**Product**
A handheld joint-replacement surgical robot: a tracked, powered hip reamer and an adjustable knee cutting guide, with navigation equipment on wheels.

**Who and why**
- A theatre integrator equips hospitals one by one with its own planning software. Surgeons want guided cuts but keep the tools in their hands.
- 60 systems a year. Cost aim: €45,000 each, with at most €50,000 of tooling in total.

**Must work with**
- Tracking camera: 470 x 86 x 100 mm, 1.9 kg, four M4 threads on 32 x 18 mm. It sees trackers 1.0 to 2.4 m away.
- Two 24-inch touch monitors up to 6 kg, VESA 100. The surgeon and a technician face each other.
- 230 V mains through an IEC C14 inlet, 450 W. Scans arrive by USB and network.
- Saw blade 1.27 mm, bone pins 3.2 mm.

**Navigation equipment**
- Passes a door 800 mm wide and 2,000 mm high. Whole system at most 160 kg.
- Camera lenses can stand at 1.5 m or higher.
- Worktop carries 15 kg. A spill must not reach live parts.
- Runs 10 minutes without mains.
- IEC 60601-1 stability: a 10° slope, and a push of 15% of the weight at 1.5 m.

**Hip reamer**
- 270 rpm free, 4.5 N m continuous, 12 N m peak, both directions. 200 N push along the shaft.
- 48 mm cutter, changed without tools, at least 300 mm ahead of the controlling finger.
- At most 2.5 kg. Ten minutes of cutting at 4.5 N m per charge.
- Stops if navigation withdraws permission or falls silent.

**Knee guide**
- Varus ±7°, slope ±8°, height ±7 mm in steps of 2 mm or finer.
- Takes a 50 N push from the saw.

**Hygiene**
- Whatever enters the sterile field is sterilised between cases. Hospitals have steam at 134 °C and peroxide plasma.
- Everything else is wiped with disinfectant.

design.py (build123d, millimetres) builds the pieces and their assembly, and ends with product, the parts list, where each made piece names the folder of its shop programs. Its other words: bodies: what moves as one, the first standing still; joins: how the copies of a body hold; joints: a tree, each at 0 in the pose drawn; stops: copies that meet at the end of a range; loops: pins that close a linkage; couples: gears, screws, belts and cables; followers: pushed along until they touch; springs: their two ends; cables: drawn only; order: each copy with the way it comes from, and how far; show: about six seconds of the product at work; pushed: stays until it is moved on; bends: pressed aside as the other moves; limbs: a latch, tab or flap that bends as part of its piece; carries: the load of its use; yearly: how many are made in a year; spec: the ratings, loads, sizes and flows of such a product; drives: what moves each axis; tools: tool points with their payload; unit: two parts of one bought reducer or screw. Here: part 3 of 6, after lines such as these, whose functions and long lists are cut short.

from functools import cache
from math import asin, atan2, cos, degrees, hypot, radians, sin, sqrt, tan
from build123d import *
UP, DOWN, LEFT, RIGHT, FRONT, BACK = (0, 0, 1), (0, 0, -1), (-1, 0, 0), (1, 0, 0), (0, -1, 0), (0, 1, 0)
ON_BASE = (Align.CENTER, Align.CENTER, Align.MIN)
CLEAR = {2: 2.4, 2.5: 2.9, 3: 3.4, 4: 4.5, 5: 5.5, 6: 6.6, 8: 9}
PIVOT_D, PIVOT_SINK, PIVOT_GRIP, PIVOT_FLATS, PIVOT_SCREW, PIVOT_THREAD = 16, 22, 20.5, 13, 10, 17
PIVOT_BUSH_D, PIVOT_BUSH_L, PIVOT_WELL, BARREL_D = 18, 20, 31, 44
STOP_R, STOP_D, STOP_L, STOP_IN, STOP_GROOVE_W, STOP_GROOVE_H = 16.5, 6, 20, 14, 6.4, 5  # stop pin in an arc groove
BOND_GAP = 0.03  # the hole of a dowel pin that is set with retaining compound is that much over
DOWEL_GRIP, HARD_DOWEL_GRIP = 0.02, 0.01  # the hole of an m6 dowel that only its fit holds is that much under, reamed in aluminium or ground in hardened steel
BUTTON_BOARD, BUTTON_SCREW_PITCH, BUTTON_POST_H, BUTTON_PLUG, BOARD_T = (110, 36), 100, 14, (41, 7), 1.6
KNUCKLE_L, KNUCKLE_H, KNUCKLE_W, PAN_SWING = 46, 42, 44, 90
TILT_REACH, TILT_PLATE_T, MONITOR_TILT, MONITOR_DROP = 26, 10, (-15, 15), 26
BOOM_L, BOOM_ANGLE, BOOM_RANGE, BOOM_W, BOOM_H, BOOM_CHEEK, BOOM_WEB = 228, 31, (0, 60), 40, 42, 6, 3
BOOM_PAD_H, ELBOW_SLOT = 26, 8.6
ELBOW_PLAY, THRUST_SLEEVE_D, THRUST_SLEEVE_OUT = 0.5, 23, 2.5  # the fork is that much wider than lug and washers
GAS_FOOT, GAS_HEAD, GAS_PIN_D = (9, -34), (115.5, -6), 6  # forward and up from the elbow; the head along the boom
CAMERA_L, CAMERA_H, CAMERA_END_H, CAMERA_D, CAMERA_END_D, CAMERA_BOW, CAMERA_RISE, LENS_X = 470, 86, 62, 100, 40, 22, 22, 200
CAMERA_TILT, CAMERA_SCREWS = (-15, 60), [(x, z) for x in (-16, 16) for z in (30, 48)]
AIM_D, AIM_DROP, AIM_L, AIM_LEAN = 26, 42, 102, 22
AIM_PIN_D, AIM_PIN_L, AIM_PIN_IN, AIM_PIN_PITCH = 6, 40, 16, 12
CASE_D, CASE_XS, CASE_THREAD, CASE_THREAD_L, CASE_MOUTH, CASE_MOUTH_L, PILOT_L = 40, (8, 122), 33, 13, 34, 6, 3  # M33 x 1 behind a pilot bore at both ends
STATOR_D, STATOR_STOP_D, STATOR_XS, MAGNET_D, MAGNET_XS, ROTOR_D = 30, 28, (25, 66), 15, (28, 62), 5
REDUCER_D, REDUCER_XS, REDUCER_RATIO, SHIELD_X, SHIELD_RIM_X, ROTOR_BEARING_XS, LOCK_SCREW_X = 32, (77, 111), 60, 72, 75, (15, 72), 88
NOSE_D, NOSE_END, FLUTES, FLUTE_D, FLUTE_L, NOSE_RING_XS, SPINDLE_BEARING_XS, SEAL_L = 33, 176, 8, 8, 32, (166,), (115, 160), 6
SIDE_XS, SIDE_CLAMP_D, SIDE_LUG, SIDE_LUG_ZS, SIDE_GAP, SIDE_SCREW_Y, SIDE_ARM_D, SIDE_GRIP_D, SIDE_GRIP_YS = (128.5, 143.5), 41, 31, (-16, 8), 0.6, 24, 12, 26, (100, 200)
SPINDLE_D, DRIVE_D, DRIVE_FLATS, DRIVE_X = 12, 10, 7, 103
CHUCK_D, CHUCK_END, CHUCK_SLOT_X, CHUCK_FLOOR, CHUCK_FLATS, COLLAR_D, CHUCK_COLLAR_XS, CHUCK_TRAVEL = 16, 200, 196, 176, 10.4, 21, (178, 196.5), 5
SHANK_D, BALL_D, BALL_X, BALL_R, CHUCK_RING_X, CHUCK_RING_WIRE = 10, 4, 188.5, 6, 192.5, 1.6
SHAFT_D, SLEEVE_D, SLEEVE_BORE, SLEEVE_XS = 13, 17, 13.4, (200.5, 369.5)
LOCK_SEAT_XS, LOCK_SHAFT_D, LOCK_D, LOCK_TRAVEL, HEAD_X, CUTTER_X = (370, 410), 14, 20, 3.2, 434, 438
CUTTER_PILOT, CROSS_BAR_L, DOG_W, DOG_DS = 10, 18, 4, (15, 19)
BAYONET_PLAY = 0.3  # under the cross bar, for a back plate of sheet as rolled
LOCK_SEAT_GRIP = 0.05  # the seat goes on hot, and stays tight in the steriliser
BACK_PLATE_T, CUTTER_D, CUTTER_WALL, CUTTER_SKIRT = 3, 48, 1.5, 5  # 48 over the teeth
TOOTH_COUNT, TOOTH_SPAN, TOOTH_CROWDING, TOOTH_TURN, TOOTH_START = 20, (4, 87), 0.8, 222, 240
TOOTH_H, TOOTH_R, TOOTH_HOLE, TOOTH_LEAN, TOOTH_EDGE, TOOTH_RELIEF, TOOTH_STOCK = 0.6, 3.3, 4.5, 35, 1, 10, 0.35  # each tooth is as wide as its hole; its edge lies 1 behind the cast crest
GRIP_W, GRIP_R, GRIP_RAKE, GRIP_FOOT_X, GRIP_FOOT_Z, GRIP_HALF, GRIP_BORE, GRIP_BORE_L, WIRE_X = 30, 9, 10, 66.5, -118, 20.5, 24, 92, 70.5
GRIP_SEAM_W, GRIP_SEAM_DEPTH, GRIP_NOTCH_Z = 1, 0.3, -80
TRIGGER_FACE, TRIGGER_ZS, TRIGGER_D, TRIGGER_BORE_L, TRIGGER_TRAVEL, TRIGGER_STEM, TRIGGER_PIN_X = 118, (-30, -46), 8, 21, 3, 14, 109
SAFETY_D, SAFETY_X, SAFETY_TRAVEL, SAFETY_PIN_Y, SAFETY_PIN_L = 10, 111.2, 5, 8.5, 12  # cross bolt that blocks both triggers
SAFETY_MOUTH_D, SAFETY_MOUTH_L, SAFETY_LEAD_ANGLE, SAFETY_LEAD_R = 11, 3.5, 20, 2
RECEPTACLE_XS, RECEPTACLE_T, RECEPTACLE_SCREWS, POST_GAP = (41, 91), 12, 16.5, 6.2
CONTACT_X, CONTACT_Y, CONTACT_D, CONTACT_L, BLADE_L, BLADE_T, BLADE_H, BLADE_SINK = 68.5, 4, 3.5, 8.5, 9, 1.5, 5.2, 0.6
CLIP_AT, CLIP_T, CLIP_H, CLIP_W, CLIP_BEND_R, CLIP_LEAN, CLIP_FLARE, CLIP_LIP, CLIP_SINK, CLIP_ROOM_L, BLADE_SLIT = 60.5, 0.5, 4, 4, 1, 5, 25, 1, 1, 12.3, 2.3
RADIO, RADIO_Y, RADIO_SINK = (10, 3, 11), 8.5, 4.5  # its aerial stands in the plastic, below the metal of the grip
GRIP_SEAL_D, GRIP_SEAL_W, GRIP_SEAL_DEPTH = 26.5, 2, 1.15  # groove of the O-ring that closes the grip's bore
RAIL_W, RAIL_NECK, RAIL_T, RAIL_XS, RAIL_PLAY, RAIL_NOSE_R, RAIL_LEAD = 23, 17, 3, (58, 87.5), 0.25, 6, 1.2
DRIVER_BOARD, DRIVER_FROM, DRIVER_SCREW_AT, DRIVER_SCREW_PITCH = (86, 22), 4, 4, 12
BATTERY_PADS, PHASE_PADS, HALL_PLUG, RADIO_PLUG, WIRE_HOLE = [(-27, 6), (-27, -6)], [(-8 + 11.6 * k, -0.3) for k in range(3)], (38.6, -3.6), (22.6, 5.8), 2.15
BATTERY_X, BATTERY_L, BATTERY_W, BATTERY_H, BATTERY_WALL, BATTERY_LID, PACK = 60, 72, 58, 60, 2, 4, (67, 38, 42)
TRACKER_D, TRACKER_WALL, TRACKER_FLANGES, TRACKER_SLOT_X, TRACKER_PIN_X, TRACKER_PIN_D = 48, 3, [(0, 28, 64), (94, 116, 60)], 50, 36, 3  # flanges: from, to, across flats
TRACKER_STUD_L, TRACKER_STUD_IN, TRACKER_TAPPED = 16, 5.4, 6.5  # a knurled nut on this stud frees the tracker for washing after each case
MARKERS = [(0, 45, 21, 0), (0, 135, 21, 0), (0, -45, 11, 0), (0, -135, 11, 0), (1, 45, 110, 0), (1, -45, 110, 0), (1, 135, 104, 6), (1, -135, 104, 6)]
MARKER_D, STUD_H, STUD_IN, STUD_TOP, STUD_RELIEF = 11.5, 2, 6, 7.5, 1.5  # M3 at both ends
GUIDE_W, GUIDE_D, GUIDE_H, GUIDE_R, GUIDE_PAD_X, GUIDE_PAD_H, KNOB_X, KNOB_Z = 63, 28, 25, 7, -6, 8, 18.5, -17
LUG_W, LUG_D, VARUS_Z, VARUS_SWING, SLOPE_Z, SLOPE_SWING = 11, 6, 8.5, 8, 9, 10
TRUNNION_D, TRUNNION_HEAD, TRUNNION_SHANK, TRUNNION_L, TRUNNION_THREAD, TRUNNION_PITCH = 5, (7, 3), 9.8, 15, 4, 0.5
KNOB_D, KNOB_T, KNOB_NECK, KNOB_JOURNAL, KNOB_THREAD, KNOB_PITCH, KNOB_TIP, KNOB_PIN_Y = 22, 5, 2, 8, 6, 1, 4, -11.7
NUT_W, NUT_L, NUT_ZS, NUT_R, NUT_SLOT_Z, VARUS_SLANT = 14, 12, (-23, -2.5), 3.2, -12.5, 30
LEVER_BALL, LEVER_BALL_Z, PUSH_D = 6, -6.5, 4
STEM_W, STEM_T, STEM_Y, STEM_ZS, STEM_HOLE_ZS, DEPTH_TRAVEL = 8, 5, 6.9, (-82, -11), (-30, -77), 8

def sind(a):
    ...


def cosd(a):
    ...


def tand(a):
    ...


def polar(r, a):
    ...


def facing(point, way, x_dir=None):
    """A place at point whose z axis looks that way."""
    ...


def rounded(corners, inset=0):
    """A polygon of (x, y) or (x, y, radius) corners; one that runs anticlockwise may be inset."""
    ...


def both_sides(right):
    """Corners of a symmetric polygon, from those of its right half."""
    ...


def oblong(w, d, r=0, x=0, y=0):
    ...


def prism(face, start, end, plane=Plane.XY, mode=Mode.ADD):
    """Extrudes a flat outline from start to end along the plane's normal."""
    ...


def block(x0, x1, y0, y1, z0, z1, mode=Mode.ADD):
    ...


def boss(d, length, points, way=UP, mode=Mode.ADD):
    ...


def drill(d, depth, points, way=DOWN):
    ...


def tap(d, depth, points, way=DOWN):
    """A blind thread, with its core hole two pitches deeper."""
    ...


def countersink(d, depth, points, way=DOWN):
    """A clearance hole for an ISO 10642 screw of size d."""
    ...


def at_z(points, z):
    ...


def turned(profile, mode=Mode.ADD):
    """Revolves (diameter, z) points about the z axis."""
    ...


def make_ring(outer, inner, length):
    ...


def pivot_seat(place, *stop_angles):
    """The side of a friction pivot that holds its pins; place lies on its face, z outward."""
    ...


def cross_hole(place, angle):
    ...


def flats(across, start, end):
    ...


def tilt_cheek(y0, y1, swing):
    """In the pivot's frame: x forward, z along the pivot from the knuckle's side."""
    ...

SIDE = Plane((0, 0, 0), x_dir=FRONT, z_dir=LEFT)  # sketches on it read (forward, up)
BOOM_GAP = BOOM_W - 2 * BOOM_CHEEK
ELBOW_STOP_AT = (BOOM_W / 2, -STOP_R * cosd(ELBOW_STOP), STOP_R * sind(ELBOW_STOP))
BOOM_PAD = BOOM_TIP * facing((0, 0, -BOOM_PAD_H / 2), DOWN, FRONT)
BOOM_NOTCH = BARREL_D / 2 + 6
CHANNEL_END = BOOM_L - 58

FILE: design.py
def make_boom():
    """Runs toward -y from the elbow's axis."""
    r = BOOM_H / 2
    tip = lambda ahead, up: (BOOM_L + ahead * cosd(BOOM_ANGLE) + up * sind(BOOM_ANGLE), up * cosd(BOOM_ANGLE) - ahead * sind(BOOM_ANGLE))
    pad = BOOM_PAD_H / 2
    heel = (BOOM_NOTCH * sind(BOOM_ANGLE) + r) / cosd(BOOM_ANGLE)
    crown = (r - pad * cosd(BOOM_ANGLE)) / sind(BOOM_ANGLE)
    with BuildPart() as boom:
        prism(rounded([(-r, -r, r - 0.1), tip(-BOOM_NOTCH, -heel), (*tip(-BOOM_NOTCH, -pad), 8.5), (*tip(BARREL_D / 2, -pad), 2), (*tip(BARREL_D / 2, pad), 10), (*tip(-crown, pad), 40), (-r, r, r - 0.1)]), -BOOM_W / 2, BOOM_W / 2, SIDE)
        prism(rounded(both_sides([(BOOM_GAP / 2, r + 1), (BOOM_GAP / 2, -CHANNEL_END, 7)])), -r, r - BOOM_WEB, mode=Mode.SUBTRACT)
        prism(rounded(both_sides([(BOOM_GAP / 2, r + 1), (BOOM_GAP / 2, -r - 6, 7)])), -r, r, mode=Mode.SUBTRACT)
        drill(PIVOT_D, BOOM_CHEEK, [(-BOOM_W / 2, 0, 0)], RIGHT)
        drill(THRUST_SLEEVE_D, BOOM_CHEEK, [(BOOM_W / 2, 0, 0)], LEFT)
        drill(GAS_PIN_D, BOOM_W, [(-BOOM_W / 2, -GAS_HEAD[0], GAS_HEAD[1])], RIGHT)
        drill(STOP_D + BOND_GAP, BOOM_W, [ELBOW_STOP_AT], LEFT)
        pivot_seat(BOOM_PAD, 0)
        cross_hole(BOOM_PAD, 90)
    return boom.part


def make_boom_cover():
    """The dark underside of the boom, slotted for the gas spring and the cable."""
    with BuildPart() as cover:
        prism(rounded([(-BOOM_W / 2, -30), (-BOOM_W / 2, -CHANNEL_END - 12), (BOOM_W / 2, -CHANNEL_END - 12), (BOOM_W / 2, -30), (9, -30), (9, -GAS_HEAD[0] - 6, 8), (-9, -GAS_HEAD[0] - 6, 8), (-9, -30)]), 0, 2)
        drill(12, 2, [(0, -CHANNEL_END + 14, 2)])
    return cover.part


def make_gas_tube():
    """From its eye along x."""
    with BuildPart() as tube:
        boss(12, 6, [(0, 0, -3)])
        block(0, 16, -4, 4, -3, 3)
        boss(15, 70, [(16, 0, 0)], RIGHT)
        drill(6.1, 68, [(86, 0, 0)], LEFT)
        drill(6.1, 6, [(0, 0, 3)])
    return tube.part


def make_gas_spacer():
    return make_ring(10, GAS_PIN_D + 0.2, 10.8)


def make_gas_rod():
    with BuildPart() as rod:
        boss(12, 6, [(0, 0, -3)])
        boss(6, 84, [(0, 0, 0)], RIGHT)
        drill(6.1, 6, [(0, 0, 3)])
    return rod.part


AIM_AT = (TILT_REACH + TILT_PLATE_T / 2, -KNUCKLE_H / 2 - 12, -KNUCKLE_W / 2)  # the aiming grip's root, in the tilt pivot's frame
AIM_PINS = [(*AIM_AT[:2], AIM_AT[2] + k * AIM_PIN_PITCH / 2) for k in (-1, 1)]


def make_camera_bracket():
    with BuildPart() as bracket:
        tilt_cheek(AIM_AT[1], CAMERA_SCREWS[1][1] + 8, (-CAMERA_TILT[1], -CAMERA_TILT[0]))
        drill(CLEAR[4], TILT_PLATE_T, [(TILT_REACH, y, x - KNUCKLE_W / 2) for x, y in CAMERA_SCREWS], RIGHT)
        drill(AIM_PIN_D - DOWEL_GRIP, AIM_PIN_IN, AIM_PINS, BACK)
    return bracket.part


def make_aiming_grip():
    """Hangs from z = 0 and leans toward +x."""
    knee, lean = Vector(0, 0, -AIM_DROP), Vector(sind(AIM_LEAN), 0, -cosd(AIM_LEAN))
    with BuildPart() as grip:
        with BuildLine():
            path = FilletPolyline((0, 0, 0), knee, knee + lean * AIM_L, radius=60)
        with BuildSketch():
            Circle(AIM_D / 2)
        sweep(path=path)
        with Locations(facing(knee + lean * AIM_L, lean)):
            Sphere(AIM_D / 2, arc_size1=0, align=ON_BASE)
        bore, depth = AIM_PIN_D + 0.2, AIM_PIN_L - AIM_PIN_IN + 1
        drill(bore, depth, [(0, -AIM_PIN_PITCH / 2, 0)])
        with BuildSketch(), Locations((0, AIM_PIN_PITCH / 2)):  # the second dowel's hole is a slot
            SlotCenterToCenter(0.8, bore, rotation=90)
        extrude(amount=-depth, mode=Mode.SUBTRACT)
    return grip.part


def camera_front(inset=0):
    """The bar seen from ahead, (x, z)."""
    half, end, mid = CAMERA_L / 2 - inset, CAMERA_END_H / 2 - inset, CAMERA_H / 2 - inset
    return rounded(both_sides([(0, -mid + 2, 3500), (half, -end - 3, 26 - inset), (half, end - 3, 26 - inset), (0, mid + 7, 1700)]))


def camera_plan(inset=0):
    """Seen from above; its mounting face lies on y = 0."""
    radius = (CAMERA_L**2 / 4 + CAMERA_BOW**2) / (2 * CAMERA_BOW)
    with BuildPart() as solid:
        boss(2 * (radius - inset), 2 * CAMERA_H, [(0, radius - CAMERA_D, -CAMERA_H)])
    return solid.part


@cache
def camera_panes():
    half = CAMERA_L / 2
    brow = rounded(both_sides([(0, -30, 420), (132, -4, 28), (140, 60)]))
    eyes = [rounded([(side * 152, -50), (side * half, -50), (side * half, 50), (side * 152, 50), (side * 144, 0, 200)]) for side in (-1, 1)]
    with BuildPart() as panes:
        for outline in (brow, *eyes):
            prism(outline, CAMERA_D / 2, CAMERA_D + 1, Plane.XZ)
        prism(camera_front(1.5), 0, 2 * CAMERA_D, Plane.XZ, Mode.INTERSECT)
        add(camera_plan(2), mode=Mode.SUBTRACT)
    return panes.part


def make_camera_case():
    with BuildPart() as case:
        prism(camera_front(), 0, CAMERA_D + 1, Plane.XZ)
        prism(rounded(both_sides([(CAMERA_L / 2 + 5, -CAMERA_D - 2), (CAMERA_L / 2 + 5, CAMERA_END_D + CAMERA_BOW - CAMERA_D), (70, 0, 300)])), -CAMERA_H, CAMERA_H, mode=Mode.INTERSECT)
        add(camera_plan(), mode=Mode.INTERSECT)
        add(camera_panes(), mode=Mode.SUBTRACT)
        drill(4, 10, [(x, 0, z - CAMERA_RISE) for x, z in CAMERA_SCREWS], FRONT)
    return case.part


def camera_pane(k):
    with BuildPart() as pane:
        add(camera_panes().solids().sort_by(Axis.X)[k])
        add(camera_plan(), mode=Mode.INTERSECT)
        drill(26, CAMERA_D, [(x, 0, -2) for x in (-LENS_X, LENS_X)], FRONT)
    return pane.part


def make_camera_lens():
    """Fills the round opening of the right-hand pane."""
    with BuildPart() as lens:
        boss(25.8, CAMERA_D, [(LENS_X, 0, -2)], FRONT)
        add(camera_plan(0.8), mode=Mode.INTERSECT)
        add(camera_plan(2), mode=Mode.SUBTRACT)
    return lens.part


# ---------------------------------------------------------------- reamer: handpiece (round pieces lie about z, which runs along the shaft)
AXIAL = Rot(0, 90, 0)
GRIP_AXIS = Plane((GRIP_FOOT_X, 0, GRIP_FOOT_Z), x_dir=(cosd(GRIP_RAKE), 0, -sind(GRIP_RAKE)), z_dir=(sind(GRIP_RAKE), 0, cosd(GRIP_RAKE)))
RECEPTACLE_SCREW_XS = (GRIP_FOOT_X - RECEPTACLE_SCREWS, GRIP_FOOT_X + RECEPTACLE_SCREWS + 0.5)
TRIGGER_NECK, TRIGGER_PIN_D, TRIGGER_PIN_L = 5, 2, 28
TRIGGER_PIN_ZS = [z + side * (TRIGGER_NECK / 2 + TRIGGER_PIN_D / 2 + 0.1) for z, side in zip(TRIGGER_ZS, (1, -1))]
TRIGGER_VENTS = [(TRIGGER_FACE - TRIGGER_BORE_L + 2, GRIP_W / 2, z) for z in TRIGGER_ZS]  # the spring rooms are flushed through them
SAFETY_Z = sum(TRIGGER_ZS) / 2
SAFETY_PIN = (TRIGGER_FACE - 0.5, SAFETY_PIN_Y, SAFETY_Z - SAFETY_D / 2)
SAFETY_LEAD_L = (SAFETY_MOUTH_D - SAFETY_D) / 2 / tand(SAFETY_LEAD_ANGLE)
SAFETY_BORE = [(0, 0), (SAFETY_MOUTH_D, 0), (SAFETY_MOUTH_D, SAFETY_MOUTH_L), (SAFETY_D, SAFETY_MOUTH_L + SAFETY_LEAD_L, SAFETY_LEAD_R), (SAFETY_D, GRIP_W), (0, GRIP_W)]

GRIP_SEAM = [(GRIP_FOOT_X, GRIP_FOOT_Z), (GRIP_FOOT_X + (SAFETY_Z - GRIP_FOOT_Z) * tand(GRIP_RAKE), SAFETY_Z), (SAFETY_X - SAFETY_D / 2 - 2, SAFETY_Z)]
GRIP_NOTCH = (GRIP_FOOT_X - GRIP_HALF + (GRIP_NOTCH_Z - GRIP_FOOT_Z) * tand(GRIP_RAKE) - 1.1, GRIP_NOTCH_Z)


def lead_in(d, point, way, size=0.5):
    """A 30 degree chamfer at the mouth of a bore."""
    with Locations(facing(point, way)):
        Cone(d / 2 + size, d / 2, size / tand(30), align=ON_BASE, mode=Mode.SUBTRACT)


def make_housing():
    edge = lambda z, side: (GRIP_FOOT_X + side * GRIP_HALF + (z - GRIP_FOOT_Z) * tand(GRIP_RAKE), z)
    x0, x1 = CASE_XS
    with BuildPart() as housing:
        prism(rounded([edge(0, -1), edge(GRIP_FOOT_Z, -1), edge(GRIP_FOOT_Z, 1), (*edge(-62, 1), 8), (TRIGGER_FACE, -57, 10), (TRIGGER_FACE, 0)]), -GRIP_W / 2, GRIP_W / 2, Plane.XZ)
        fillet([e for e in housing.edges() if abs(e.center().Y) > GRIP_W / 2 - 0.1 and GRIP_FOOT_Z + 1 < e.center().Z < -1], GRIP_R)
        boss(CASE_D, x1 - x0, [(x0, 0, 0)], RIGHT)
        fillet(housing.edges(Select.NEW), 3.2)
        with BuildSketch(mode=Mode.PRIVATE) as seam:
            for a, b in zip(GRIP_SEAM, GRIP_SEAM[1:]):
                SlotCenterPoint((Vector(a) + Vector(b)) / 2, b, GRIP_SEAM_W)
        for y in (-GRIP_W / 2, GRIP_W / 2 - GRIP_SEAM_DEPTH):
            prism(seam.sketch.face(), y, y + GRIP_SEAM_DEPTH, Plane.XZ, Mode.SUBTRACT)
        drill(3, GRIP_W, [(GRIP_NOTCH[0], -GRIP_W / 2, GRIP_NOTCH[1])], BACK)
        drill(STATOR_STOP_D, x1 - x0, [(x0, 0, 0)], RIGHT)
        drill(STATOR_D, STATOR_XS[1] - x0, [(x0, 0, 0)], RIGHT)
        drill(REDUCER_D, x1 - SHIELD_RIM_X, [(x1, 0, 0)], LEFT)
        for x, way in ((x0, RIGHT), (x1, LEFT)):
            drill(CASE_MOUTH, CASE_MOUTH_L, [(x, 0, 0)], way)
            drill(CASE_THREAD, CASE_THREAD_L, [(x, 0, 0)], way)
            drill(CASE_THREAD - 1, CASE_THREAD_L + 2, [(x, 0, 0)], way)
            lead_in(CASE_MOUTH, (x, 0, 0), way)
        lead_in(STATOR_D, (x0 + CASE_THREAD_L + 2, 0, 0), RIGHT)
        drill(GRIP_BORE, GRIP_BORE_L + 5, [GRIP_AXIS.offset(-5).origin], GRIP_AXIS.z_dir)
        drill(8, -GRIP_FOOT_Z - 10, [(WIRE_X, 0, GRIP_FOOT_Z)], UP)
        tap(3, 7, [(x, 0, GRIP_FOOT_Z) for x in RECEPTACLE_SCREW_XS], UP)
        drill(4, CASE_D, [(LOCK_SCREW_X, -CASE_D / 2, 0)], BACK)
        drill(TRACKER_PIN_D - DOWEL_GRIP, 3.5, [(TRACKER_PIN_X, 0, -CASE_D / 2)], UP)
        drill(TRIGGER_D, TRIGGER_BORE_L, [(TRIGGER_FACE, 0, z) for z in TRIGGER_ZS], LEFT)
        drill(2.5, GRIP_W / 2, TRIGGER_VENTS, FRONT)
        drill(TRIGGER_PIN_D, GRIP_W, [(TRIGGER_PIN_X, -GRIP_W / 2, z) for z in TRIGGER_PIN_ZS], BACK)
        with Locations(facing((SAFETY_X, -GRIP_W / 2, SAFETY_Z), BACK, LEFT)):
            add(turned(SAFETY_BORE, Mode.PRIVATE), mode=Mode.SUBTRACT)
        drill(TRIGGER_PIN_D, SAFETY_PIN_L + 1, [(TRIGGER_FACE, *SAFETY_PIN[1:])], LEFT)
    return housing.part


SEAL_GROOVE_D, SEAL_GROOVE_W, ORING_CORD, PILOT_D = 31.6, 2.4, 1.5, CASE_MOUTH - 0.03
CAP_END = ROTOR_BEARING_XS[0] + 4
CAP_GROOVE, NOSE_GROOVE = (CASE_XS[0] + PILOT_L, CASE_XS[0] + PILOT_L + SEAL_GROOVE_W), (CASE_XS[1] - PILOT_L - SEAL_GROOVE_W, CASE_XS[1] - PILOT_L)
REAR_CAP = [(0, TRACKER_WALL), (CASE_D - 1.2, TRACKER_WALL), (CASE_D - 0.03, TRACKER_WALL + 0.6), (CASE_D - 0.03, CASE_XS[0]), (PILOT_D, CASE_XS[0]), (PILOT_D, CAP_GROOVE[0]), (SEAL_GROOVE_D, CAP_GROOVE[0]), (SEAL_GROOVE_D, CAP_GROOVE[1]),
            (CASE_THREAD, CAP_GROOVE[1]), (CASE_THREAD, CAP_END - 0.8), (CASE_THREAD - 1.6, CAP_END), (9.6, CAP_END), (9, CAP_END - 0.3), (9, CAP_END - 4.3), (7.5, CAP_END - 4.3), (7.5, CAP_END - 5), (0, CAP_END - 5)]


def make_rear_cap():
    with BuildPart() as cap:
        turned(REAR_CAP)
        tap(4, TRACKER_TAPPED, [(0, 0, TRACKER_WALL)], UP)
        drill(3, 3, [(x, 0, TRACKER_WALL) for x in (-13, 13)], UP)  # for a pin spanner
    return cap.part


def make_oring(middle):
    with BuildPart() as ring:
        Torus(middle / 2, ORING_CORD / 2)
    return ring.part


ROTOR_END = REDUCER_XS[0] + 8
ROTOR_SHAFT = [(0, CAP_END - 4), (3.4, CAP_END - 4), (4, CAP_END - 3.7), (4, CAP_END), (ROTOR_D, CAP_END), (ROTOR_D, SHIELD_X), (4, SHIELD_X), (4, ROTOR_END - 0.3), (3.4, ROTOR_END), (0, ROTOR_END)]


def make_rotor_shaft():
    with BuildPart() as shaft:
        turned(ROTOR_SHAFT)
        block(1.5, 3, -3, 3, REDUCER_XS[0] + 1, ROTOR_END, Mode.SUBTRACT)
    return shaft.part


SHIELD = [(9.6, SHIELD_X), (13, SHIELD_X), (13, SHIELD_RIM_X), (REDUCER_D - 1, SHIELD_RIM_X), (REDUCER_D - 0.03, SHIELD_RIM_X + 0.4), (REDUCER_D - 0.03, REDUCER_XS[0]),
          (7.5, REDUCER_XS[0]), (7.5, SHIELD_X + 4), (9, SHIELD_X + 4), (9, SHIELD_X + 0.3)]


def make_bearing_shield():
    with BuildPart() as shield:
        turned(SHIELD)
    return shield.part


def make_reducer_case():
    x0, x1 = REDUCER_XS
    with BuildPart() as case:
        turned([(8.2, x0), (REDUCER_D - 0.04, x0), (REDUCER_D - 0.04, x1), (20.2, x1), (20.2, DRIVE_X - 2.5), (8.2, DRIVE_X - 2.5)])
        for side in (-1, 1):
            drill(4.1, 1.5, [(0, side * REDUCER_D / 2, LOCK_SCREW_X)], (0, -side, 0))
    return case.part


def make_reducer_sun():
    with BuildPart() as sun:
        boss(8, DRIVE_X - REDUCER_XS[0] - 3, [(0, 0, REDUCER_XS[0] + 1.5)])
        with BuildSketch(Plane.XY.offset(ROTOR_END + 0.5)):
            Circle(2.01)
            with Locations((3.02, 0)):
                Rectangle(3, 6, mode=Mode.SUBTRACT)
        extrude(amount=-10, mode=Mode.SUBTRACT)
    return sun.part


def make_reducer_carrier():
    with BuildPart() as carrier:
        boss(20, REDUCER_XS[1] - DRIVE_X + 1.5, [(0, 0, DRIVE_X - 2)])
        drill(8.4, 0.8, [(0, 0, DRIVE_X - 2)], UP)
        with BuildSketch(Plane.XY.offset(DRIVE_X - 0.5)):
            Circle(DRIVE_D / 2 + 0.03)
            Rectangle(DRIVE_FLATS + 0.06, 20, mode=Mode.INTERSECT)
        extrude(amount=10, mode=Mode.SUBTRACT)
    return carrier.part


SEAL_X, SEAL_D = SPINDLE_BEARING_XS[1] + 5, 24
NOSE_X, CLIP_ROOM = REDUCER_XS[1] + 0.2, 19.2  # the nose seats on the housing's face, clear of the reducer; DIN 471 asks 19 to fit the circlip
NOSE = [(24, NOSE_X), (CASE_THREAD - 1.6, NOSE_X), (CASE_THREAD, NOSE_X + 0.8), (CASE_THREAD, NOSE_GROOVE[0]), (SEAL_GROOVE_D, NOSE_GROOVE[0]), (SEAL_GROOVE_D, NOSE_GROOVE[1]), (PILOT_D, NOSE_GROOVE[1]), (PILOT_D, CASE_XS[1]),
        (CASE_D - 2, CASE_XS[1]), (CASE_D - 2, CASE_XS[1] + 3), (NOSE_D, CASE_XS[1] + 6), *((d, x + dx) for x in NOSE_RING_XS for d, dx in ((NOSE_D, 0), (NOSE_D - 1, 0), (NOSE_D - 1, 1), (NOSE_D, 1))),
        (NOSE_D, NOSE_END - 6), (27.5, NOSE_END), (SEAL_D + 1, NOSE_END), (SEAL_D, NOSE_END - 0.8), (SEAL_D, SEAL_X), (21.8, SEAL_X), (21, SEAL_X - 0.4),
        (21, SPINDLE_BEARING_XS[0]), (CLIP_ROOM, SPINDLE_BEARING_XS[0]), (CLIP_ROOM, SPINDLE_BEARING_XS[0] - 1.5)]
FLUTE_R = NOSE_D / 2 + FLUTE_D / 2 - 1.2


def make_nose():
    with BuildPart() as nose:
        turned(NOSE)
        drill(FLUTE_D, FLUTE_L, [(*polar(FLUTE_R, 360 * k / FLUTES), NOSE_END) for k in range(FLUTES)])
    return nose.part


SIDE_X = sum(SIDE_XS) / 2
SIDE_BORE = NOSE_D - 0.02  # a little under the nose, so that the screws spring both halves onto it
SIDE_SCREWS = [(SIDE_X, side * SIDE_SCREW_Y, SIDE_LUG_ZS[1]) for side in (-1, 1)]
SIDE_ARM = [(0, SIDE_LUG - 3), (SIDE_ARM_D, SIDE_LUG - 3), (SIDE_ARM_D, SIDE_GRIP_YS[0], 2), (SIDE_GRIP_D, SIDE_GRIP_YS[0], 3), (SIDE_GRIP_D, SIDE_GRIP_YS[1], 8), (0, SIDE_GRIP_YS[1])]


def make_side_handle():
    """The clamp's lower half, with the arm and its grip."""
    (x0, x1), gap = SIDE_XS, SIDE_GAP / 2
    with BuildPart() as handle:
        boss(SIDE_CLAMP_D, x1 - x0, [(x0, 0, 0)], RIGHT)
        prism(oblong(x1 - x0, 2 * SIDE_LUG, 1, SIDE_X), SIDE_LUG_ZS[0], 0)
        block(x0, x1, -SIDE_LUG, SIDE_LUG, -gap, SIDE_CLAMP_D, Mode.SUBTRACT)
        drill(SIDE_BORE, x1 - x0, [(x0, 0, 0)], RIGHT)
        with Locations(facing((SIDE_X, 0, SIDE_LUG_ZS[0] / 2), BACK)):
            add(turned(SIDE_ARM, Mode.PRIVATE))
        tap(5, 9, [(x, y, -gap) for x, y, _ in SIDE_SCREWS])
    return handle.part


def make_side_handle_cap():
    """The clamp's upper half."""
    (x0, x1), gap = SIDE_XS, SIDE_GAP / 2
    with BuildPart() as upper:
        boss(SIDE_CLAMP_D, x1 - x0, [(x0, 0, 0)], RIGHT)
        prism(oblong(x1 - x0, 2 * SIDE_LUG, 1, SIDE_X), 0, SIDE_LUG_ZS[1])
        block(x0, x1, -SIDE_LUG, SIDE_LUG, -SIDE_CLAMP_D, gap, Mode.SUBTRACT)
        drill(SIDE_BORE, x1 - x0, [(x0, 0, 0)], RIGHT)
        drill(CLEAR[5], SIDE_LUG_ZS[1], SIDE_SCREWS)
    return upper.part


def make_shaft_seal():
    """The case is oversize for its bore; the lip faces the wet side and is drawn as it sits on the spindle."""
    case = SEAL_D + 0.08
    with BuildPart() as seal:
        turned([(CHUCK_D + 2, 0), (case - 0.6, 0), (case, 0.6), (case, SEAL_L), (SEAL_D - 2, SEAL_L), (SEAL_D - 2, 2), (CHUCK_D + 3, 2), (CHUCK_D + 1.6, SEAL_L - 0.5), (CHUCK_D, SEAL_L - 1.3)])
    return seal.part


CLIP_X = SPINDLE_BEARING_XS[0] - 1.1
CHUCK_FLANGE_X, CHUCK_BORE = CHUCK_COLLAR_XS[0] - CHUCK_TRAVEL, SHANK_D + 0.01
SPINDLE = [(0, DRIVE_X), (DRIVE_D - 1, DRIVE_X), (DRIVE_D, DRIVE_X + 0.5), (DRIVE_D, REDUCER_XS[1] + 0.5), (SPINDLE_D - 1, REDUCER_XS[1] + 0.5), (SPINDLE_D, REDUCER_XS[1] + 1), (SPINDLE_D, CLIP_X), (11.5, CLIP_X), (11.5, CLIP_X + 1.1), (SPINDLE_D, CLIP_X + 1.1),
           (SPINDLE_D, SEAL_X), (CHUCK_D - 1.4, SEAL_X), (CHUCK_D, SEAL_X + 1.2), (CHUCK_D, CHUCK_FLANGE_X - 1.5), (COLLAR_D, CHUCK_FLANGE_X - 1.5), (COLLAR_D, CHUCK_FLANGE_X), (CHUCK_D, CHUCK_FLANGE_X),
           (CHUCK_D, CHUCK_END - 0.8), (CHUCK_D - 1.6, CHUCK_END), (CHUCK_BORE + 1.6, CHUCK_END), (CHUCK_BORE, CHUCK_END - 0.8), (CHUCK_BORE, CHUCK_FLOOR), (0, CHUCK_FLOOR)]


def cove(d, floor, z):
    """A round groove of width d about the z axis."""
    with Locations((0, 0, z)):
        Torus((floor + d) / 2, d / 2, mode=Mode.SUBTRACT)


def make_spindle():
    with BuildPart() as spindle:
        turned(SPINDLE)
        cove(CHUCK_RING_WIRE + 0.2, CHUCK_D - CHUCK_RING_WIRE, CHUCK_RING_X)
        flats(DRIVE_FLATS, DRIVE_X, REDUCER_XS[1] + 0.5)
        block(-CHUCK_FLATS / 2 - 0.03, CHUCK_FLATS / 2 + 0.03, -CHUCK_D, CHUCK_D, CHUCK_SLOT_X, CHUCK_END, Mode.SUBTRACT)
        for side in (-1, 1):  # each pocket's round floor keeps its ball out of the empty bore
            drill(BALL_D, CHUCK_D, [(0, side * BALL_R, BALL_X)], (0, side, 0))
            with Locations((0, side * BALL_R, BALL_X)):
                Sphere(BALL_D / 2, rotation=(90, 0, 0), mode=Mode.SUBTRACT)
    return spindle.part


CHUCK_SPRING = (18.2, 0.9, 12.5)  # outside, wire, fitted length
CHUCK_GROOVE_XS = (187, 190, 193)
CHUCK_RAMP_X, BALL_LIFT = CHUCK_RING_X - 1.12, 1.1  # the ramp pushes the balls in, and rests on the ring
CHUCK_COLLAR = [(18.6, CHUCK_COLLAR_XS[0]), (COLLAR_D, CHUCK_COLLAR_XS[0]), *((d, x + dx) for x in CHUCK_GROOVE_XS for d, dx in ((COLLAR_D, 0), (COLLAR_D - 1, 0), (COLLAR_D - 1, 1.5), (COLLAR_D, 1.5))),
                (COLLAR_D, CHUCK_COLLAR_XS[1] - 0.5), (COLLAR_D - 1, CHUCK_COLLAR_XS[1]), (2 * (BALL_R + BALL_LIFT) + BALL_D, CHUCK_COLLAR_XS[1]), (2 * (BALL_R + BALL_LIFT) + BALL_D, CHUCK_RAMP_X + BALL_LIFT - 0.03),
                (CHUCK_D + 0.06, CHUCK_RAMP_X), (CHUCK_D + 0.06, CHUCK_FLANGE_X + CHUCK_SPRING[2]), (18.6, CHUCK_FLANGE_X + CHUCK_SPRING[2])]


def make_chuck_collar():
    with BuildPart() as collar:
        turned(CHUCK_COLLAR)
    return collar.part


def make_ball(d):
    with BuildPart() as ball:
        Sphere(d / 2)
    return ball.part


def make_chuck_ring():
    with BuildPart() as ring:
        Torus(CHUCK_D / 2, CHUCK_RING_WIRE / 2)
        block(0, CHUCK_D, -1.75, 1.75, -1, 1, Mode.SUBTRACT)
    return ring.part


def make_bearing_spacer():
    return make_ring(20.9, 18, SPINDLE_BEARING_XS[1] - SPINDLE_BEARING_XS[0] - 5)


def make_circlip():
    """DIN 471 12 x 1, in its groove of 11.5."""
    with BuildPart() as clip:
        with BuildSketch():
            with Locations((0, 0.35)):
                Circle(7.2)
            with Locations((0, -3.5)):
                Rectangle(10.1, 9, align=(Align.CENTER, Align.MAX))
            Circle(9.05, mode=Mode.INTERSECT)
            Circle(5.75, mode=Mode.SUBTRACT)
            Rectangle(3.3, 12, align=(Align.CENTER, Align.MAX), mode=Mode.SUBTRACT)
            with Locations((-3.35, -6.5), (3.35, -6.5)):
                Circle(0.85, mode=Mode.SUBTRACT)
        extrude(amount=1)
    return clip.part


TRIGGER_IN = TRIGGER_FACE - TRIGGER_STEM
TRIGGER_OUT = TRIGGER_FACE + TRIGGER_TRAVEL
TRIGGER_MAGNET, MAGNET_IN = 6, 2.5  # the magnet stands on into the spring, toward its sensor
TRIGGER_NECK_XS = (TRIGGER_PIN_X - 1, SAFETY_X + 3.1)  # the pin stops the trigger behind, the safety bolt in front
TRIGGER = [(TRIGGER_MAGNET + 0.05, TRIGGER_IN), (TRIGGER_D - 0.7, TRIGGER_IN), (TRIGGER_D - 0.08, TRIGGER_IN + 0.3), (TRIGGER_D - 0.08, TRIGGER_NECK_XS[0]), (TRIGGER_NECK, TRIGGER_NECK_XS[0]), (TRIGGER_NECK, TRIGGER_NECK_XS[1]),
           (TRIGGER_D - 0.08, TRIGGER_NECK_XS[1]), (TRIGGER_D - 0.08, TRIGGER_OUT), (14, TRIGGER_OUT), (14, TRIGGER_OUT + 3), (11, TRIGGER_OUT + 4.5), (0, TRIGGER_OUT + 4.5), (0, TRIGGER_IN + MAGNET_IN), (TRIGGER_MAGNET + 0.05, TRIGGER_IN + MAGNET_IN)]
TRIGGER_SPRING = (7.5, 0.6, TRIGGER_BORE_L - TRIGGER_STEM)  # outside, wire, fitted length
# The bolt's grooves, along y as it stands at "run": for its friction ring, for the triggers to pass, and for its stop pin.
SAFETY_GROOVES = [(7.6, -5.7, -3.7), (7.8, -2.9, 3.5), (7.8, SAFETY_PIN_Y - 1, SAFETY_PIN_Y + 1 + SAFETY_TRAVEL)]
SAFETY = [(0, -GRIP_W / 2), (SAFETY_D - 1.2, -GRIP_W / 2), (SAFETY_D - 0.06, 0.6 - GRIP_W / 2), *(p for d, a, b in SAFETY_GROOVES for p in ((SAFETY_D - 0.06, a), (d, a), (d, b), (SAFETY_D - 0.06, b))),
          (SAFETY_D - 0.06, GRIP_W / 2 + SAFETY_TRAVEL - 0.6), (SAFETY_D - 1.2, GRIP_W / 2 + SAFETY_TRAVEL), (0, GRIP_W / 2 + SAFETY_TRAVEL)]


def make_safety_bolt():
    with BuildPart() as bolt:
        turned(SAFETY)
    return bolt.part


def make_trigger():
    with BuildPart() as trigger:
        turned(TRIGGER)
    return trigger.part


def make_spring(spring):
    outer, wire, length = spring
    return make_ring(outer, outer - 2 * wire, length)


RAIL_TOP = -RECEPTACLE_T + 2.5 + RAIL_T  # from the grip's foot
DRIVER = Plane(GRIP_AXIS.from_local_coords((0, -BOARD_T / 2, DRIVER_FROM + DRIVER_BOARD[0] / 2)), x_dir=GRIP_AXIS.z_dir, z_dir=BACK)
DRIVER_SCREWS = [(DRIVER_SCREW_AT - DRIVER_BOARD[0] / 2, k * DRIVER_SCREW_PITCH / 2) for k in (-1, 1)]
LATCH_X, LATCH_TIP, LATCH_TOOTH, LATCH_T, LATCH_W = RECEPTACLE_XS[0] + 2.5, RECEPTACLE_XS[0] - 6, 1.6, 1.6, 12
CONTACTS = [(CONTACT_X, side * CONTACT_Y) for side in (-1, 1)]  # minus, plus
BLADE_Z, CLIP_Z, CLIP_WIRE_X = RAIL_TOP + RAIL_PLAY + BLADE_SINK, RAIL_TOP - CLIP_SINK - CLIP_H, CLIP_AT + 1.8
BOARD_SEAT = Plane(Pos(0, 0, -GRIP_FOOT_Z) * DRIVER.location)


def rail_plan(width, start, play=0):
    """The head or neck of the battery's T rail, from above; its round nose finds the slot."""
    end, half, r = RAIL_XS[1] + play - (RAIL_W - width) / 2, width / 2 + play, RAIL_NOSE_R + play - (RAIL_W - width) / 2
    return rounded([(start, -half), (end, -half, r), (end, half, r), (start, half)])


def blade_groove(x, y):
    """It clocks a blade, and stops it as it is pressed in."""
    return oblong(BLADE_L + BLADE_T + 0.2, BLADE_T + 0.1, BLADE_T / 2, x, y)


def make_receptacle():
    x0, x1 = RECEPTACLE_XS
    roof, groove = RAIL_TOP + RAIL_PLAY, make_ring(GRIP_SEAL_D + GRIP_SEAL_W, GRIP_SEAL_D - GRIP_SEAL_W, GRIP_SEAL_DEPTH)
    with BuildPart() as receptacle:
        prism(oblong(x1 - x0, GRIP_W + 2, 9, (x0 + x1) / 2), -RECEPTACLE_T, 0)
        prism(oblong(16.6, 5.6, 1.5, GRIP_FOOT_X + 1.3, -BOARD_T / 2 - 2.8), 0, 12)
        prism(oblong(POST_GAP, GRIP_W, 0, CONTACT_X - 0.5), 0, 12, mode=Mode.SUBTRACT)
        prism(rail_plan(RAIL_NECK, x0, RAIL_PLAY), -RECEPTACLE_T, roof, mode=Mode.SUBTRACT)
        prism(rail_plan(RAIL_W, x0, RAIL_PLAY), RAIL_TOP - RAIL_T - RAIL_PLAY, roof, mode=Mode.SUBTRACT)
        prism(oblong(3.4, LATCH_W + 2.4, 1.5, LATCH_X + 1.4), roof, RAIL_TOP + LATCH_TOOTH + 0.4, mode=Mode.SUBTRACT)
        with Locations((GRIP_FOOT_X, 0, -GRIP_SEAL_DEPTH)):
            add(groove, mode=Mode.SUBTRACT)
        prism(oblong(RADIO[0] + 0.2, RADIO[1] + 0.2, 1.55, GRIP_FOOT_X, RADIO_Y), -RADIO_SINK, 0, mode=Mode.SUBTRACT)
        countersink(3, RECEPTACLE_T, [(x, 0, roof) for x in RECEPTACLE_SCREW_XS], UP)
        drill(7.5, RECEPTACLE_T + roof, [(RECEPTACLE_SCREW_XS[1], 0, roof)])  # lets the front screw past the slot's lip
        drill(CONTACT_D, -roof, at_z(CONTACTS, 0))
        for contact in CONTACTS:
            prism(blade_groove(*contact), roof, BLADE_Z, mode=Mode.SUBTRACT)
        drill(1.7, 5.6, [BOARD_SEAT.from_local_coords(p) for p in DRIVER_SCREWS], FRONT)
    return receptacle.part


BLADE_SHANK = [(CONTACT_D + 0.04, 0), (CONTACT_D + 0.04, CONTACT_L - 0.6), (CONTACT_D - 0.4, CONTACT_L), (2, CONTACT_L), (2, CONTACT_L - 2.5), (0, CONTACT_L - 2.5)]


def make_contact_blade():
    """The blade hangs below z = 0, its wedge toward -x; the shank ends in a solder cup."""
    x, y = BLADE_L / 2, BLADE_T / 2
    with BuildPart() as blade:
        turned([(0, 0), *BLADE_SHANK])
        prism(rounded([(-x, -0.25), (2 - x, -y), (x, -y), (x, y), (2 - x, y), (-x, 0.25)]), -BLADE_H, 0)
    return blade.part


CLIP_R = CLIP_BEND_R + CLIP_T / 2
CLIP_BASE = CLIP_W - 2 * (CLIP_BEND_R + CLIP_T)
CLIP_ARM = ((CLIP_BASE - BLADE_T - CLIP_T) / 2 + CLIP_R * (2 * cosd(CLIP_LEAN) - 1)) / sind(CLIP_LEAN)  # it brings the knee onto the blade


def make_contact_clip():
    """A U with its back on x = 0, drawn as it sits on the blade; free, each arm stands 0.45 further in and presses with 4 N."""
    root, knee = CLIP_R * tand(45 + CLIP_LEAN / 2), CLIP_R * tand((CLIP_LEAN + CLIP_FLARE) / 2)
    half = [Vector(CLIP_T / 2, CLIP_BASE / 2 + root)]
    for length, heading in ((root + CLIP_ARM + knee, -CLIP_LEAN), (knee + CLIP_LIP, CLIP_FLARE)):
        half.append(half[-1] + Vector(*polar(length, heading)))
    with BuildPart() as clip:
        with BuildLine():
            path = FilletPolyline(*[(p.X, -p.Y) for p in half[::-1]], *[(p.X, p.Y) for p in half], radius=CLIP_R)
        with BuildSketch(Plane(path @ 0, x_dir=UP, z_dir=path % 0)):
            Rectangle(CLIP_H, CLIP_T, align=(Align.MIN, Align.CENTER))
        sweep(path=path)
    return clip.part


def make_radio():
    with BuildPart() as radio:
        prism(oblong(*RADIO[:2], 1.45), 0, RADIO[2])
    return radio.part


def make_driver_board():
    with BuildPart() as board:
        prism(oblong(*DRIVER_BOARD, 2), 0, BOARD_T)
        drill(2.4, BOARD_T, at_z(DRIVER_SCREWS, BOARD_T))
        drill(WIRE_HOLE, BOARD_T, at_z(BATTERY_PADS + PHASE_PADS, BOARD_T))
    return board.part


def make_thermal_pad():
    """Fills the grip's bore under the bridge, in the board's frame."""
    with BuildPart() as pad:
        boss(GRIP_BORE, 44, [(-25, 0, BOARD_T / 2)], RIGHT)
        block(-30, 30, -10, 10, -GRIP_BORE, 0, Mode.INTERSECT)
    return pad.part


BATTERY_TOP = -RECEPTACLE_T - 0.2
BATTERY_FOOT = BATTERY_TOP - BATTERY_H


def battery_body(inset=0):
    outline = lambda i: oblong(BATTERY_L - 2 * i, BATTERY_W - 2 * i, 9 - i / 2, BATTERY_X)
    with BuildPart() as body:
        loft([Pos(0, 0, z) * outline(inset + i) for z, i in ((BATTERY_FOOT + BATTERY_LID, 0), (BATTERY_TOP - 10 - inset / 2, 0), (BATTERY_TOP - inset, 6 - inset / 2))], ruled=True)
    return body.part


def make_battery_case():
    """z = 0 is the grip's foot."""
    with BuildPart() as case:
        add(battery_body())
        top, root = RAIL_TOP, RAIL_XS[0]
        prism(rail_plan(RAIL_NECK, root), BATTERY_TOP - 1, top - RAIL_T)
        prism(rail_plan(RAIL_W, root), top - RAIL_T, top)
        for z, rise in ((top, -RAIL_LEAD), (top - RAIL_T, RAIL_LEAD)):  # the nose is a wedge
            prism(rounded([(RAIL_XS[1] - 3, z), (RAIL_XS[1], z), (RAIL_XS[1], z + rise)]), -RAIL_W, RAIL_W, Plane.XZ, Mode.SUBTRACT)
        prism(rounded([(root, top), (LATCH_X + 2.8, top), (LATCH_X + 0.5, top + LATCH_TOOTH), (LATCH_X, top + LATCH_TOOTH), (LATCH_X, top), (LATCH_TIP, top), (LATCH_TIP, top - LATCH_T), (root, top - LATCH_T)]), -LATCH_W / 2, LATCH_W / 2, Plane.XZ)
        add(battery_body(BATTERY_WALL), mode=Mode.SUBTRACT)
        for _, y in CONTACTS:  # each lead is soldered into its clip's bend and potted in its hole
            mouth = [(-BLADE_SLIT / 2, CLIP_AT), (-BLADE_SLIT / 2, RAIL_XS[1] - 4), (-BLADE_SLIT, RAIL_XS[1]), (BLADE_SLIT, RAIL_XS[1]), (BLADE_SLIT / 2, RAIL_XS[1] - 4), (BLADE_SLIT / 2, CLIP_AT)]
            for outline in (oblong(CLIP_ROOM_L, CLIP_W + 0.3, 0.5, CLIP_AT + CLIP_ROOM_L / 2, y), rounded([(x, y + across) for across, x in mouth])):
                prism(outline, CLIP_Z, top, mode=Mode.SUBTRACT)
            drill(2.4, 5, [(CLIP_WIRE_X, y, CLIP_Z)])
    return case.part


def make_battery_lid():
    with BuildPart() as lid:
        prism(oblong(BATTERY_L, BATTERY_W, 9, BATTERY_X), 0, BATTERY_LID)
        fillet(lid.faces().sort_by(Axis.Z)[0].edges(), 2)
        prism(oblong(BATTERY_L - 2 * BATTERY_WALL - 0.5, BATTERY_W - 2 * BATTERY_WALL - 0.5, 8, BATTERY_X), BATTERY_LID, BATTERY_LID + 4)
        prism(oblong(PACK[0] + 0.8, PACK[1] + 0.6, 0, BATTERY_X), BATTERY_WALL, BATTERY_LID + 4, mode=Mode.SUBTRACT)
    return lid.part


def make_cell_pack():
    """Four cells lie along x, two by two, under their protection board."""
    with BuildPart() as pack:
        prism(oblong(PACK[1], PACK[1], 9.4, 0, PACK[1] / 2), -PACK[0] / 2, PACK[0] / 2, Plane.YZ)
        prism(oblong(PACK[0] - 8, 20, 1), PACK[1] - 1, PACK[2])
    return pack.part


# The tracker lies about z like the turned pieces, with +x toward the grip.
STUD_PLACES = [Rot(0, 0, a) * facing((-TRACKER_FLANGES[k][2] / 2, shift if a > 0 else -shift, x), LEFT) for k, a, x, shift in MARKERS]
TRACKER_END, TRACKER_SLOT_W = TRACKER_FLANGES[1][1], GRIP_W + 5.6


def flange_profile(x0, x1, across):
    corners = round(across / cosd(22.5) - 0.7, 1)
    return [(across - 9, x0), (corners, x0 + 7), (corners, x1 - 3), (across - 3, x1)]


TRACKER = [(CLEAR[4], 0), *flange_profile(*TRACKER_FLANGES[0]), (TRACKER_D, TRACKER_FLANGES[0][1], 3), (TRACKER_D, TRACKER_FLANGES[1][0] - 2.5, 6), *flange_profile(*TRACKER_FLANGES[1])[1:],
           (CASE_D + 1.8, TRACKER_END), (CASE_D + 0.3, TRACKER_END - 1), (CASE_D + 0.3, CASE_XS[0]), (CASE_D, CASE_XS[0] - 0.5), (CASE_D, TRACKER_WALL), (CLEAR[4], TRACKER_WALL)]


def make_tracker_body():
    """It seats on the rear cap's face and rim, and the barrel's dowel clocks it; the long bore stands clear."""
    with BuildPart() as body:
        turned(TRACKER)
        for x0, x1, across in TRACKER_FLANGES:
            with BuildSketch(Plane.XY.offset(x0)):
                Circle(across)
                RegularPolygon(across / 2, 8, major_radius=False, rotation=22.5, mode=Mode.SUBTRACT)
            extrude(amount=x1 - x0, mode=Mode.SUBTRACT)
        prism(oblong(TRACKER_SLOT_W, 2 * TRACKER_END, 14, 0, TRACKER_SLOT_X + TRACKER_END), 8, TRACKER_D, Plane.YZ, Mode.SUBTRACT)
        prism(oblong(TRACKER_PIN_D + 0.03, 20, 1.5, 0, TRACKER_PIN_X + 7.5), 8, TRACKER_D, Plane.YZ, Mode.SUBTRACT)
        for place in STUD_PLACES:
            tap(3, STUD_IN + 0.8, [place.position], -Plane(place).z_dir)
    return body.part


def make_tracker_nut():
    """DIN 466 M4; its knurl isn't drawn"""
    with BuildPart() as nut:
        turned([(4, 0), (8, 0), (8, 5.2), (16, 5.2), (16, 9.2), (4, 9.2)])
    return nut.part


STUD = [(0, -STUD_IN), (2.4, -STUD_IN), (3, 0.3 - STUD_IN), (3, -STUD_RELIEF), (2.3, -STUD_RELIEF), (2.3, 0), (7, 0), (7, STUD_H), (2.3, STUD_H), (2.3, STUD_H + STUD_RELIEF), (3, STUD_H + STUD_RELIEF), (3, STUD_TOP - 0.3), (2.4, STUD_TOP), (0, STUD_TOP)]


def make_marker_stud():
    with BuildPart() as stud:
        turned(STUD)
        flats(5.5, 0, STUD_H)
    return stud.part


def make_marker():
    """Its flat bears on z = 0."""
    with BuildPart() as marker:
        with Locations((0, 0, 5)):
            Sphere(MARKER_D / 2)
        drill(MARKER_D, 1, [(0, 0, 0)])
        drill(3, 6, [(0, 0, 0)], UP)
    return marker.part


# ---------------------------------------------------------------- reamer: shaft and cutter
CROSS_BAR_X = CUTTER_X + BACK_PLATE_T + BAYONET_PLAY
SHAFT_XS = (CHUCK_FLOOR + 0.5, CROSS_BAR_X + 3.2)
SHANK, SHAFT_RUN, SHAFT_SEAT, PILOT = SHANK_D - 0.02, SHAFT_D - 0.04, SHAFT_D + LOCK_SEAT_GRIP, CUTTER_PILOT - 0.04
DRIVE_SHAFT = [(0, SHAFT_XS[0]), (SHANK - 2.4, SHAFT_XS[0]), (SHANK, SHAFT_XS[0] + 1.5), (SHANK, CHUCK_SLOT_X), (SHAFT_RUN - 1, CHUCK_SLOT_X), (SHAFT_RUN, CHUCK_SLOT_X + 0.5), (SHAFT_RUN, LOCK_SEAT_XS[0]), (SHAFT_SEAT, LOCK_SEAT_XS[0] + 0.3),
               (SHAFT_SEAT, LOCK_SEAT_XS[1]), (LOCK_SHAFT_D, LOCK_SEAT_XS[1]), (LOCK_SHAFT_D, HEAD_X), (LOCK_D, HEAD_X), (LOCK_D, CUTTER_X), (PILOT, CUTTER_X), (PILOT, CROSS_BAR_X),
               (CROSS_BAR_L, CROSS_BAR_X), (CROSS_BAR_L, SHAFT_XS[1] - 1.2), (CROSS_BAR_L - 2.4, SHAFT_XS[1]), (0, SHAFT_XS[1])]
BALL_GROOVE_D = 2 * BALL_R - BALL_D - 0.04


def make_drive_shaft():
    """One piece from the shank to the cross bar."""
    with BuildPart() as shaft:
        turned(DRIVE_SHAFT)
        cove(BALL_D, BALL_GROOVE_D, BALL_X)
        flats(CHUCK_FLATS, CHUCK_SLOT_X, SLEEVE_XS[0])
        for side in (-1, 1):
            block(side * (DOG_W - 0.2) / 2, side * LOCK_D, -LOCK_D, LOCK_D, CROSS_BAR_X, SHAFT_XS[1], Mode.SUBTRACT)
            block(side * LOCK_SHAFT_D / 2, side * LOCK_D, -DOG_W / 2 - 0.02, DOG_W / 2 + 0.02, HEAD_X, CUTTER_X, Mode.SUBTRACT)
    return shaft.part


def make_sleeve():
    """It slides off over the shank for cleaning."""
    return make_ring(SLEEVE_D, SLEEVE_BORE, SLEEVE_XS[1] - SLEEVE_XS[0])


LOCK_SEAT = [(SHAFT_D, LOCK_SEAT_XS[0]), (14.6, LOCK_SEAT_XS[0]), (15, LOCK_SEAT_XS[0] + 0.3), (15, LOCK_SEAT_XS[0] + 20), (18, LOCK_SEAT_XS[1] - 0.5), (18, LOCK_SEAT_XS[1]), (SHAFT_D + 0.6, LOCK_SEAT_XS[1]), (SHAFT_D, LOCK_SEAT_XS[1] - 0.5)]


def make_lock_seat():
    with BuildPart() as seat:
        turned(LOCK_SEAT)
    return seat.part


LOCK_SPRING = (16.2, 0.9, 13)  # outside, wire, fitted length
LOCK_X, DOG_END = LOCK_SEAT_XS[1] + LOCK_TRAVEL, CUTTER_X + BACK_PLATE_T - 0.1
LOCK_GROOVES = [(18.4, 417, 420), (17, 424, HEAD_X - 3)]  # for the fingers: diameter, from, to
CUTTER_LOCK = [(16.6, LOCK_X), (LOCK_D - 0.8, LOCK_X), (LOCK_D, LOCK_X + 0.4), *(p for (d, a, b), rim in zip(LOCK_GROOVES, (LOCK_D, DOG_DS[1])) for p in ((LOCK_D, a), (d, a), (d, b), (rim, b))),
               (DOG_DS[1], DOG_END - 0.5), (DOG_DS[1] - 1, DOG_END), (DOG_DS[0], DOG_END), (DOG_DS[0], HEAD_X), (LOCK_SHAFT_D + 0.1, HEAD_X), (LOCK_SHAFT_D + 0.1, LOCK_SEAT_XS[1] + LOCK_SPRING[2]), (16.6, LOCK_SEAT_XS[1] + LOCK_SPRING[2])]


def make_cutter_lock():
    with BuildPart() as lock:
        turned(CUTTER_LOCK)
        for side in (-1, 1):
            block(-LOCK_D, LOCK_D, side * (DOG_W - 0.08) / 2, side * LOCK_D, HEAD_X, DOG_END, Mode.SUBTRACT)
    return lock.part


SHELL_R = CUTTER_D / 2 - TOOTH_H
CUTTER_SEAT_D, KEYWAYS = 2 * (SHELL_R - CUTTER_WALL) + 0.9, (DOG_DS[1] + 0.4, DOG_W + 0.04)


def make_back_plate():
    with BuildPart() as plate:
        with BuildSketch() as windows:
            Circle(SHELL_R - CUTTER_WALL - 2.5)
            Circle(12.5, mode=Mode.SUBTRACT)
            with PolarLocations(0, 2, angular_range=180):
                Rectangle(CUTTER_D, 5, mode=Mode.SUBTRACT)
            fillet(windows.vertices(), 2)
        Cylinder(CUTTER_SEAT_D / 2 - 0.05, BACK_PLATE_T, align=ON_BASE)
        extrude(amount=BACK_PLATE_T, mode=Mode.SUBTRACT)
        drill(CUTTER_PILOT, BACK_PLATE_T, [(0, 0, 0)], UP)
        Cone(CUTTER_PILOT / 2 + 0.7, CUTTER_PILOT / 2, 0.7, align=ON_BASE, mode=Mode.SUBTRACT)
        prism(oblong(*KEYWAYS, 0.3), 0, BACK_PLATE_T, mode=Mode.SUBTRACT)
    return plate.part

TEETH = [Rot(0, 0, TOOTH_START + k * TOOTH_TURN) * Rot(0, TOOTH_SPAN[0] + (TOOTH_SPAN[1] - TOOTH_SPAN[0]) * (k / (TOOTH_COUNT - 1)) ** TOOTH_CROWDING, 0) for k in range(TOOTH_COUNT)]
# Each hole leans back under its tooth and forms its face; the tooth's back is ground flat, to size, and falls away from the edge at the relief angle.
TOOTH_RAKE = Pos(0, TOOTH_HOLE / 2 / cosd(TOOTH_LEAN) - TOOTH_EDGE, CUTTER_D / 2) * Rot(-TOOTH_LEAN, 0, 0)
TOOTH_FLANK = Pos(0, 0, CUTTER_D / 2) * Rot(TOOTH_RELIEF, 0, 0)


def cutter_blank():
    with BuildPart() as tooth:
        with BuildSketch(Plane.XZ):
            with Locations((0, CUTTER_D / 2 + TOOTH_STOCK - TOOTH_R)):
                Circle(TOOTH_R)
            with Locations((0, SHELL_R - 0.5)):
                Rectangle(TOOTH_R, 3, align=(Align.MIN, Align.MIN), mode=Mode.INTERSECT)
        revolve(axis=Axis.Z)
    with BuildPart() as dome:
        with BuildSketch(Plane.XZ):
            Circle(SHELL_R)
            Circle(SHELL_R - CUTTER_WALL, mode=Mode.SUBTRACT)
            Rectangle(SHELL_R, SHELL_R, align=(Align.MIN, Align.MIN), mode=Mode.INTERSECT)
            with Locations((SHELL_R, 0)):
                Rectangle(CUTTER_WALL, CUTTER_SKIRT, align=(Align.MAX, Align.MAX))
        revolve(axis=Axis.Z)
        for place in TEETH:
            add(place * tooth.part)
    return dome.part


def make_cutter_dome():
    """About the middle of its sphere."""
    with BuildPart() as dome:
        add(cutter_blank())
        for tooth in TEETH:
            with Locations(tooth * TOOTH_RAKE * Pos(0, 0, -2)):
                Cylinder(TOOTH_HOLE / 2, 9, mode=Mode.SUBTRACT)
            with Locations(tooth * TOOTH_FLANK):
                Cylinder(TOOTH_R, 1, align=ON_BASE, mode=Mode.SUBTRACT)
        drill(CUTTER_SEAT_D, BACK_PLATE_T, [(0, 0, -CUTTER_SKIRT)], UP)
    return dome.part


# ---------------------------------------------------------------- knee guide
GUIDE_FRONT, GUIDE_BACK = -GUIDE_D / 2, GUIDE_D / 2
STEM_SCREW_Z = STEM_ZS[1] - 6
CATCH_SPRING_SIZE = (4.4, 0.45, 12)
# How far each nut goes to the front and to the back for the full swing; the ends of its pocket stop it.
VARUS_STROKE = [round((KNOB_X * (1 - cosd(a)) + (VARUS_Z - LEVER_BALL_Z) * sind(a)) / tand(VARUS_SLANT), 1) for a in (-VARUS_SWING, VARUS_SWING)]
SLOPE_STROKE = [round((SLOPE_Z - LEVER_BALL_Z) * sind(a), 1) for a in (-SLOPE_SWING, SLOPE_SWING)]
NUT_WAYS = [(-KNOB_X, VARUS_STROKE), (KNOB_X, SLOPE_STROKE)]
KNOB_GROOVE_D, KNOB_PIN_D, KNOB_PIN_L = 5.6, 2, 12
KNOB_PINS = [(side * (KNOB_X - KNOB_GROOVE_D / 2 - KNOB_PIN_D / 2 - 0.1), KNOB_PIN_Y, -GUIDE_H) for side in (-1, 1)]


def make_guide_body():
    half = GUIDE_W / 2
    with BuildPart() as body:
        prism(rounded(both_sides([(half, -GUIDE_H, 1), (half, 0, GUIDE_R)])), GUIDE_FRONT, GUIDE_BACK, Plane.XZ)
        prism(rounded(both_sides([(LUG_W / 2, -1), (LUG_W / 2, VARUS_Z + LUG_W / 2, LUG_W / 2 - 0.1)])), -LUG_D / 2, LUG_D / 2, Plane.XZ)
        prism(rounded([(1 - half, -GUIDE_PAD_H, 0.4), (GUIDE_PAD_X, -GUIDE_PAD_H, 2), (GUIDE_PAD_X, -1, 1), (1 - half, -1, GUIDE_R - 1)]), GUIDE_BACK, GUIDE_BACK + 1.5, Plane.XZ)
        drill(TRUNNION_D, LUG_D, [(0, LUG_D / 2, VARUS_Z)], FRONT)
        for x, (front, back) in NUT_WAYS:
            prism(oblong(NUT_W, NUT_L + back - front, NUT_R - 0.1, x, (front + back) / 2), -GUIDE_H, 0, mode=Mode.SUBTRACT)
            drill(KNOB_JOURNAL, GUIDE_BACK, [(x, GUIDE_FRONT, KNOB_Z)], BACK)
            drill(KNOB_TIP, GUIDE_BACK, [(x, 0, KNOB_Z)], BACK)
        drill(KNOB_PIN_D, KNOB_PIN_L + 0.5, KNOB_PINS, UP)
        prism(rounded(both_sides([(STEM_W / 2 + 0.05, -GUIDE_H - 1), (STEM_W / 2 + 0.05, STEM_ZS[1] + 0.2, 2.2)])), -GUIDE_BACK, -STEM_Y, Plane.XZ, Mode.SUBTRACT)
        tap(3, 7, [(0, STEM_Y, STEM_SCREW_Z)], FRONT)
    return body.part
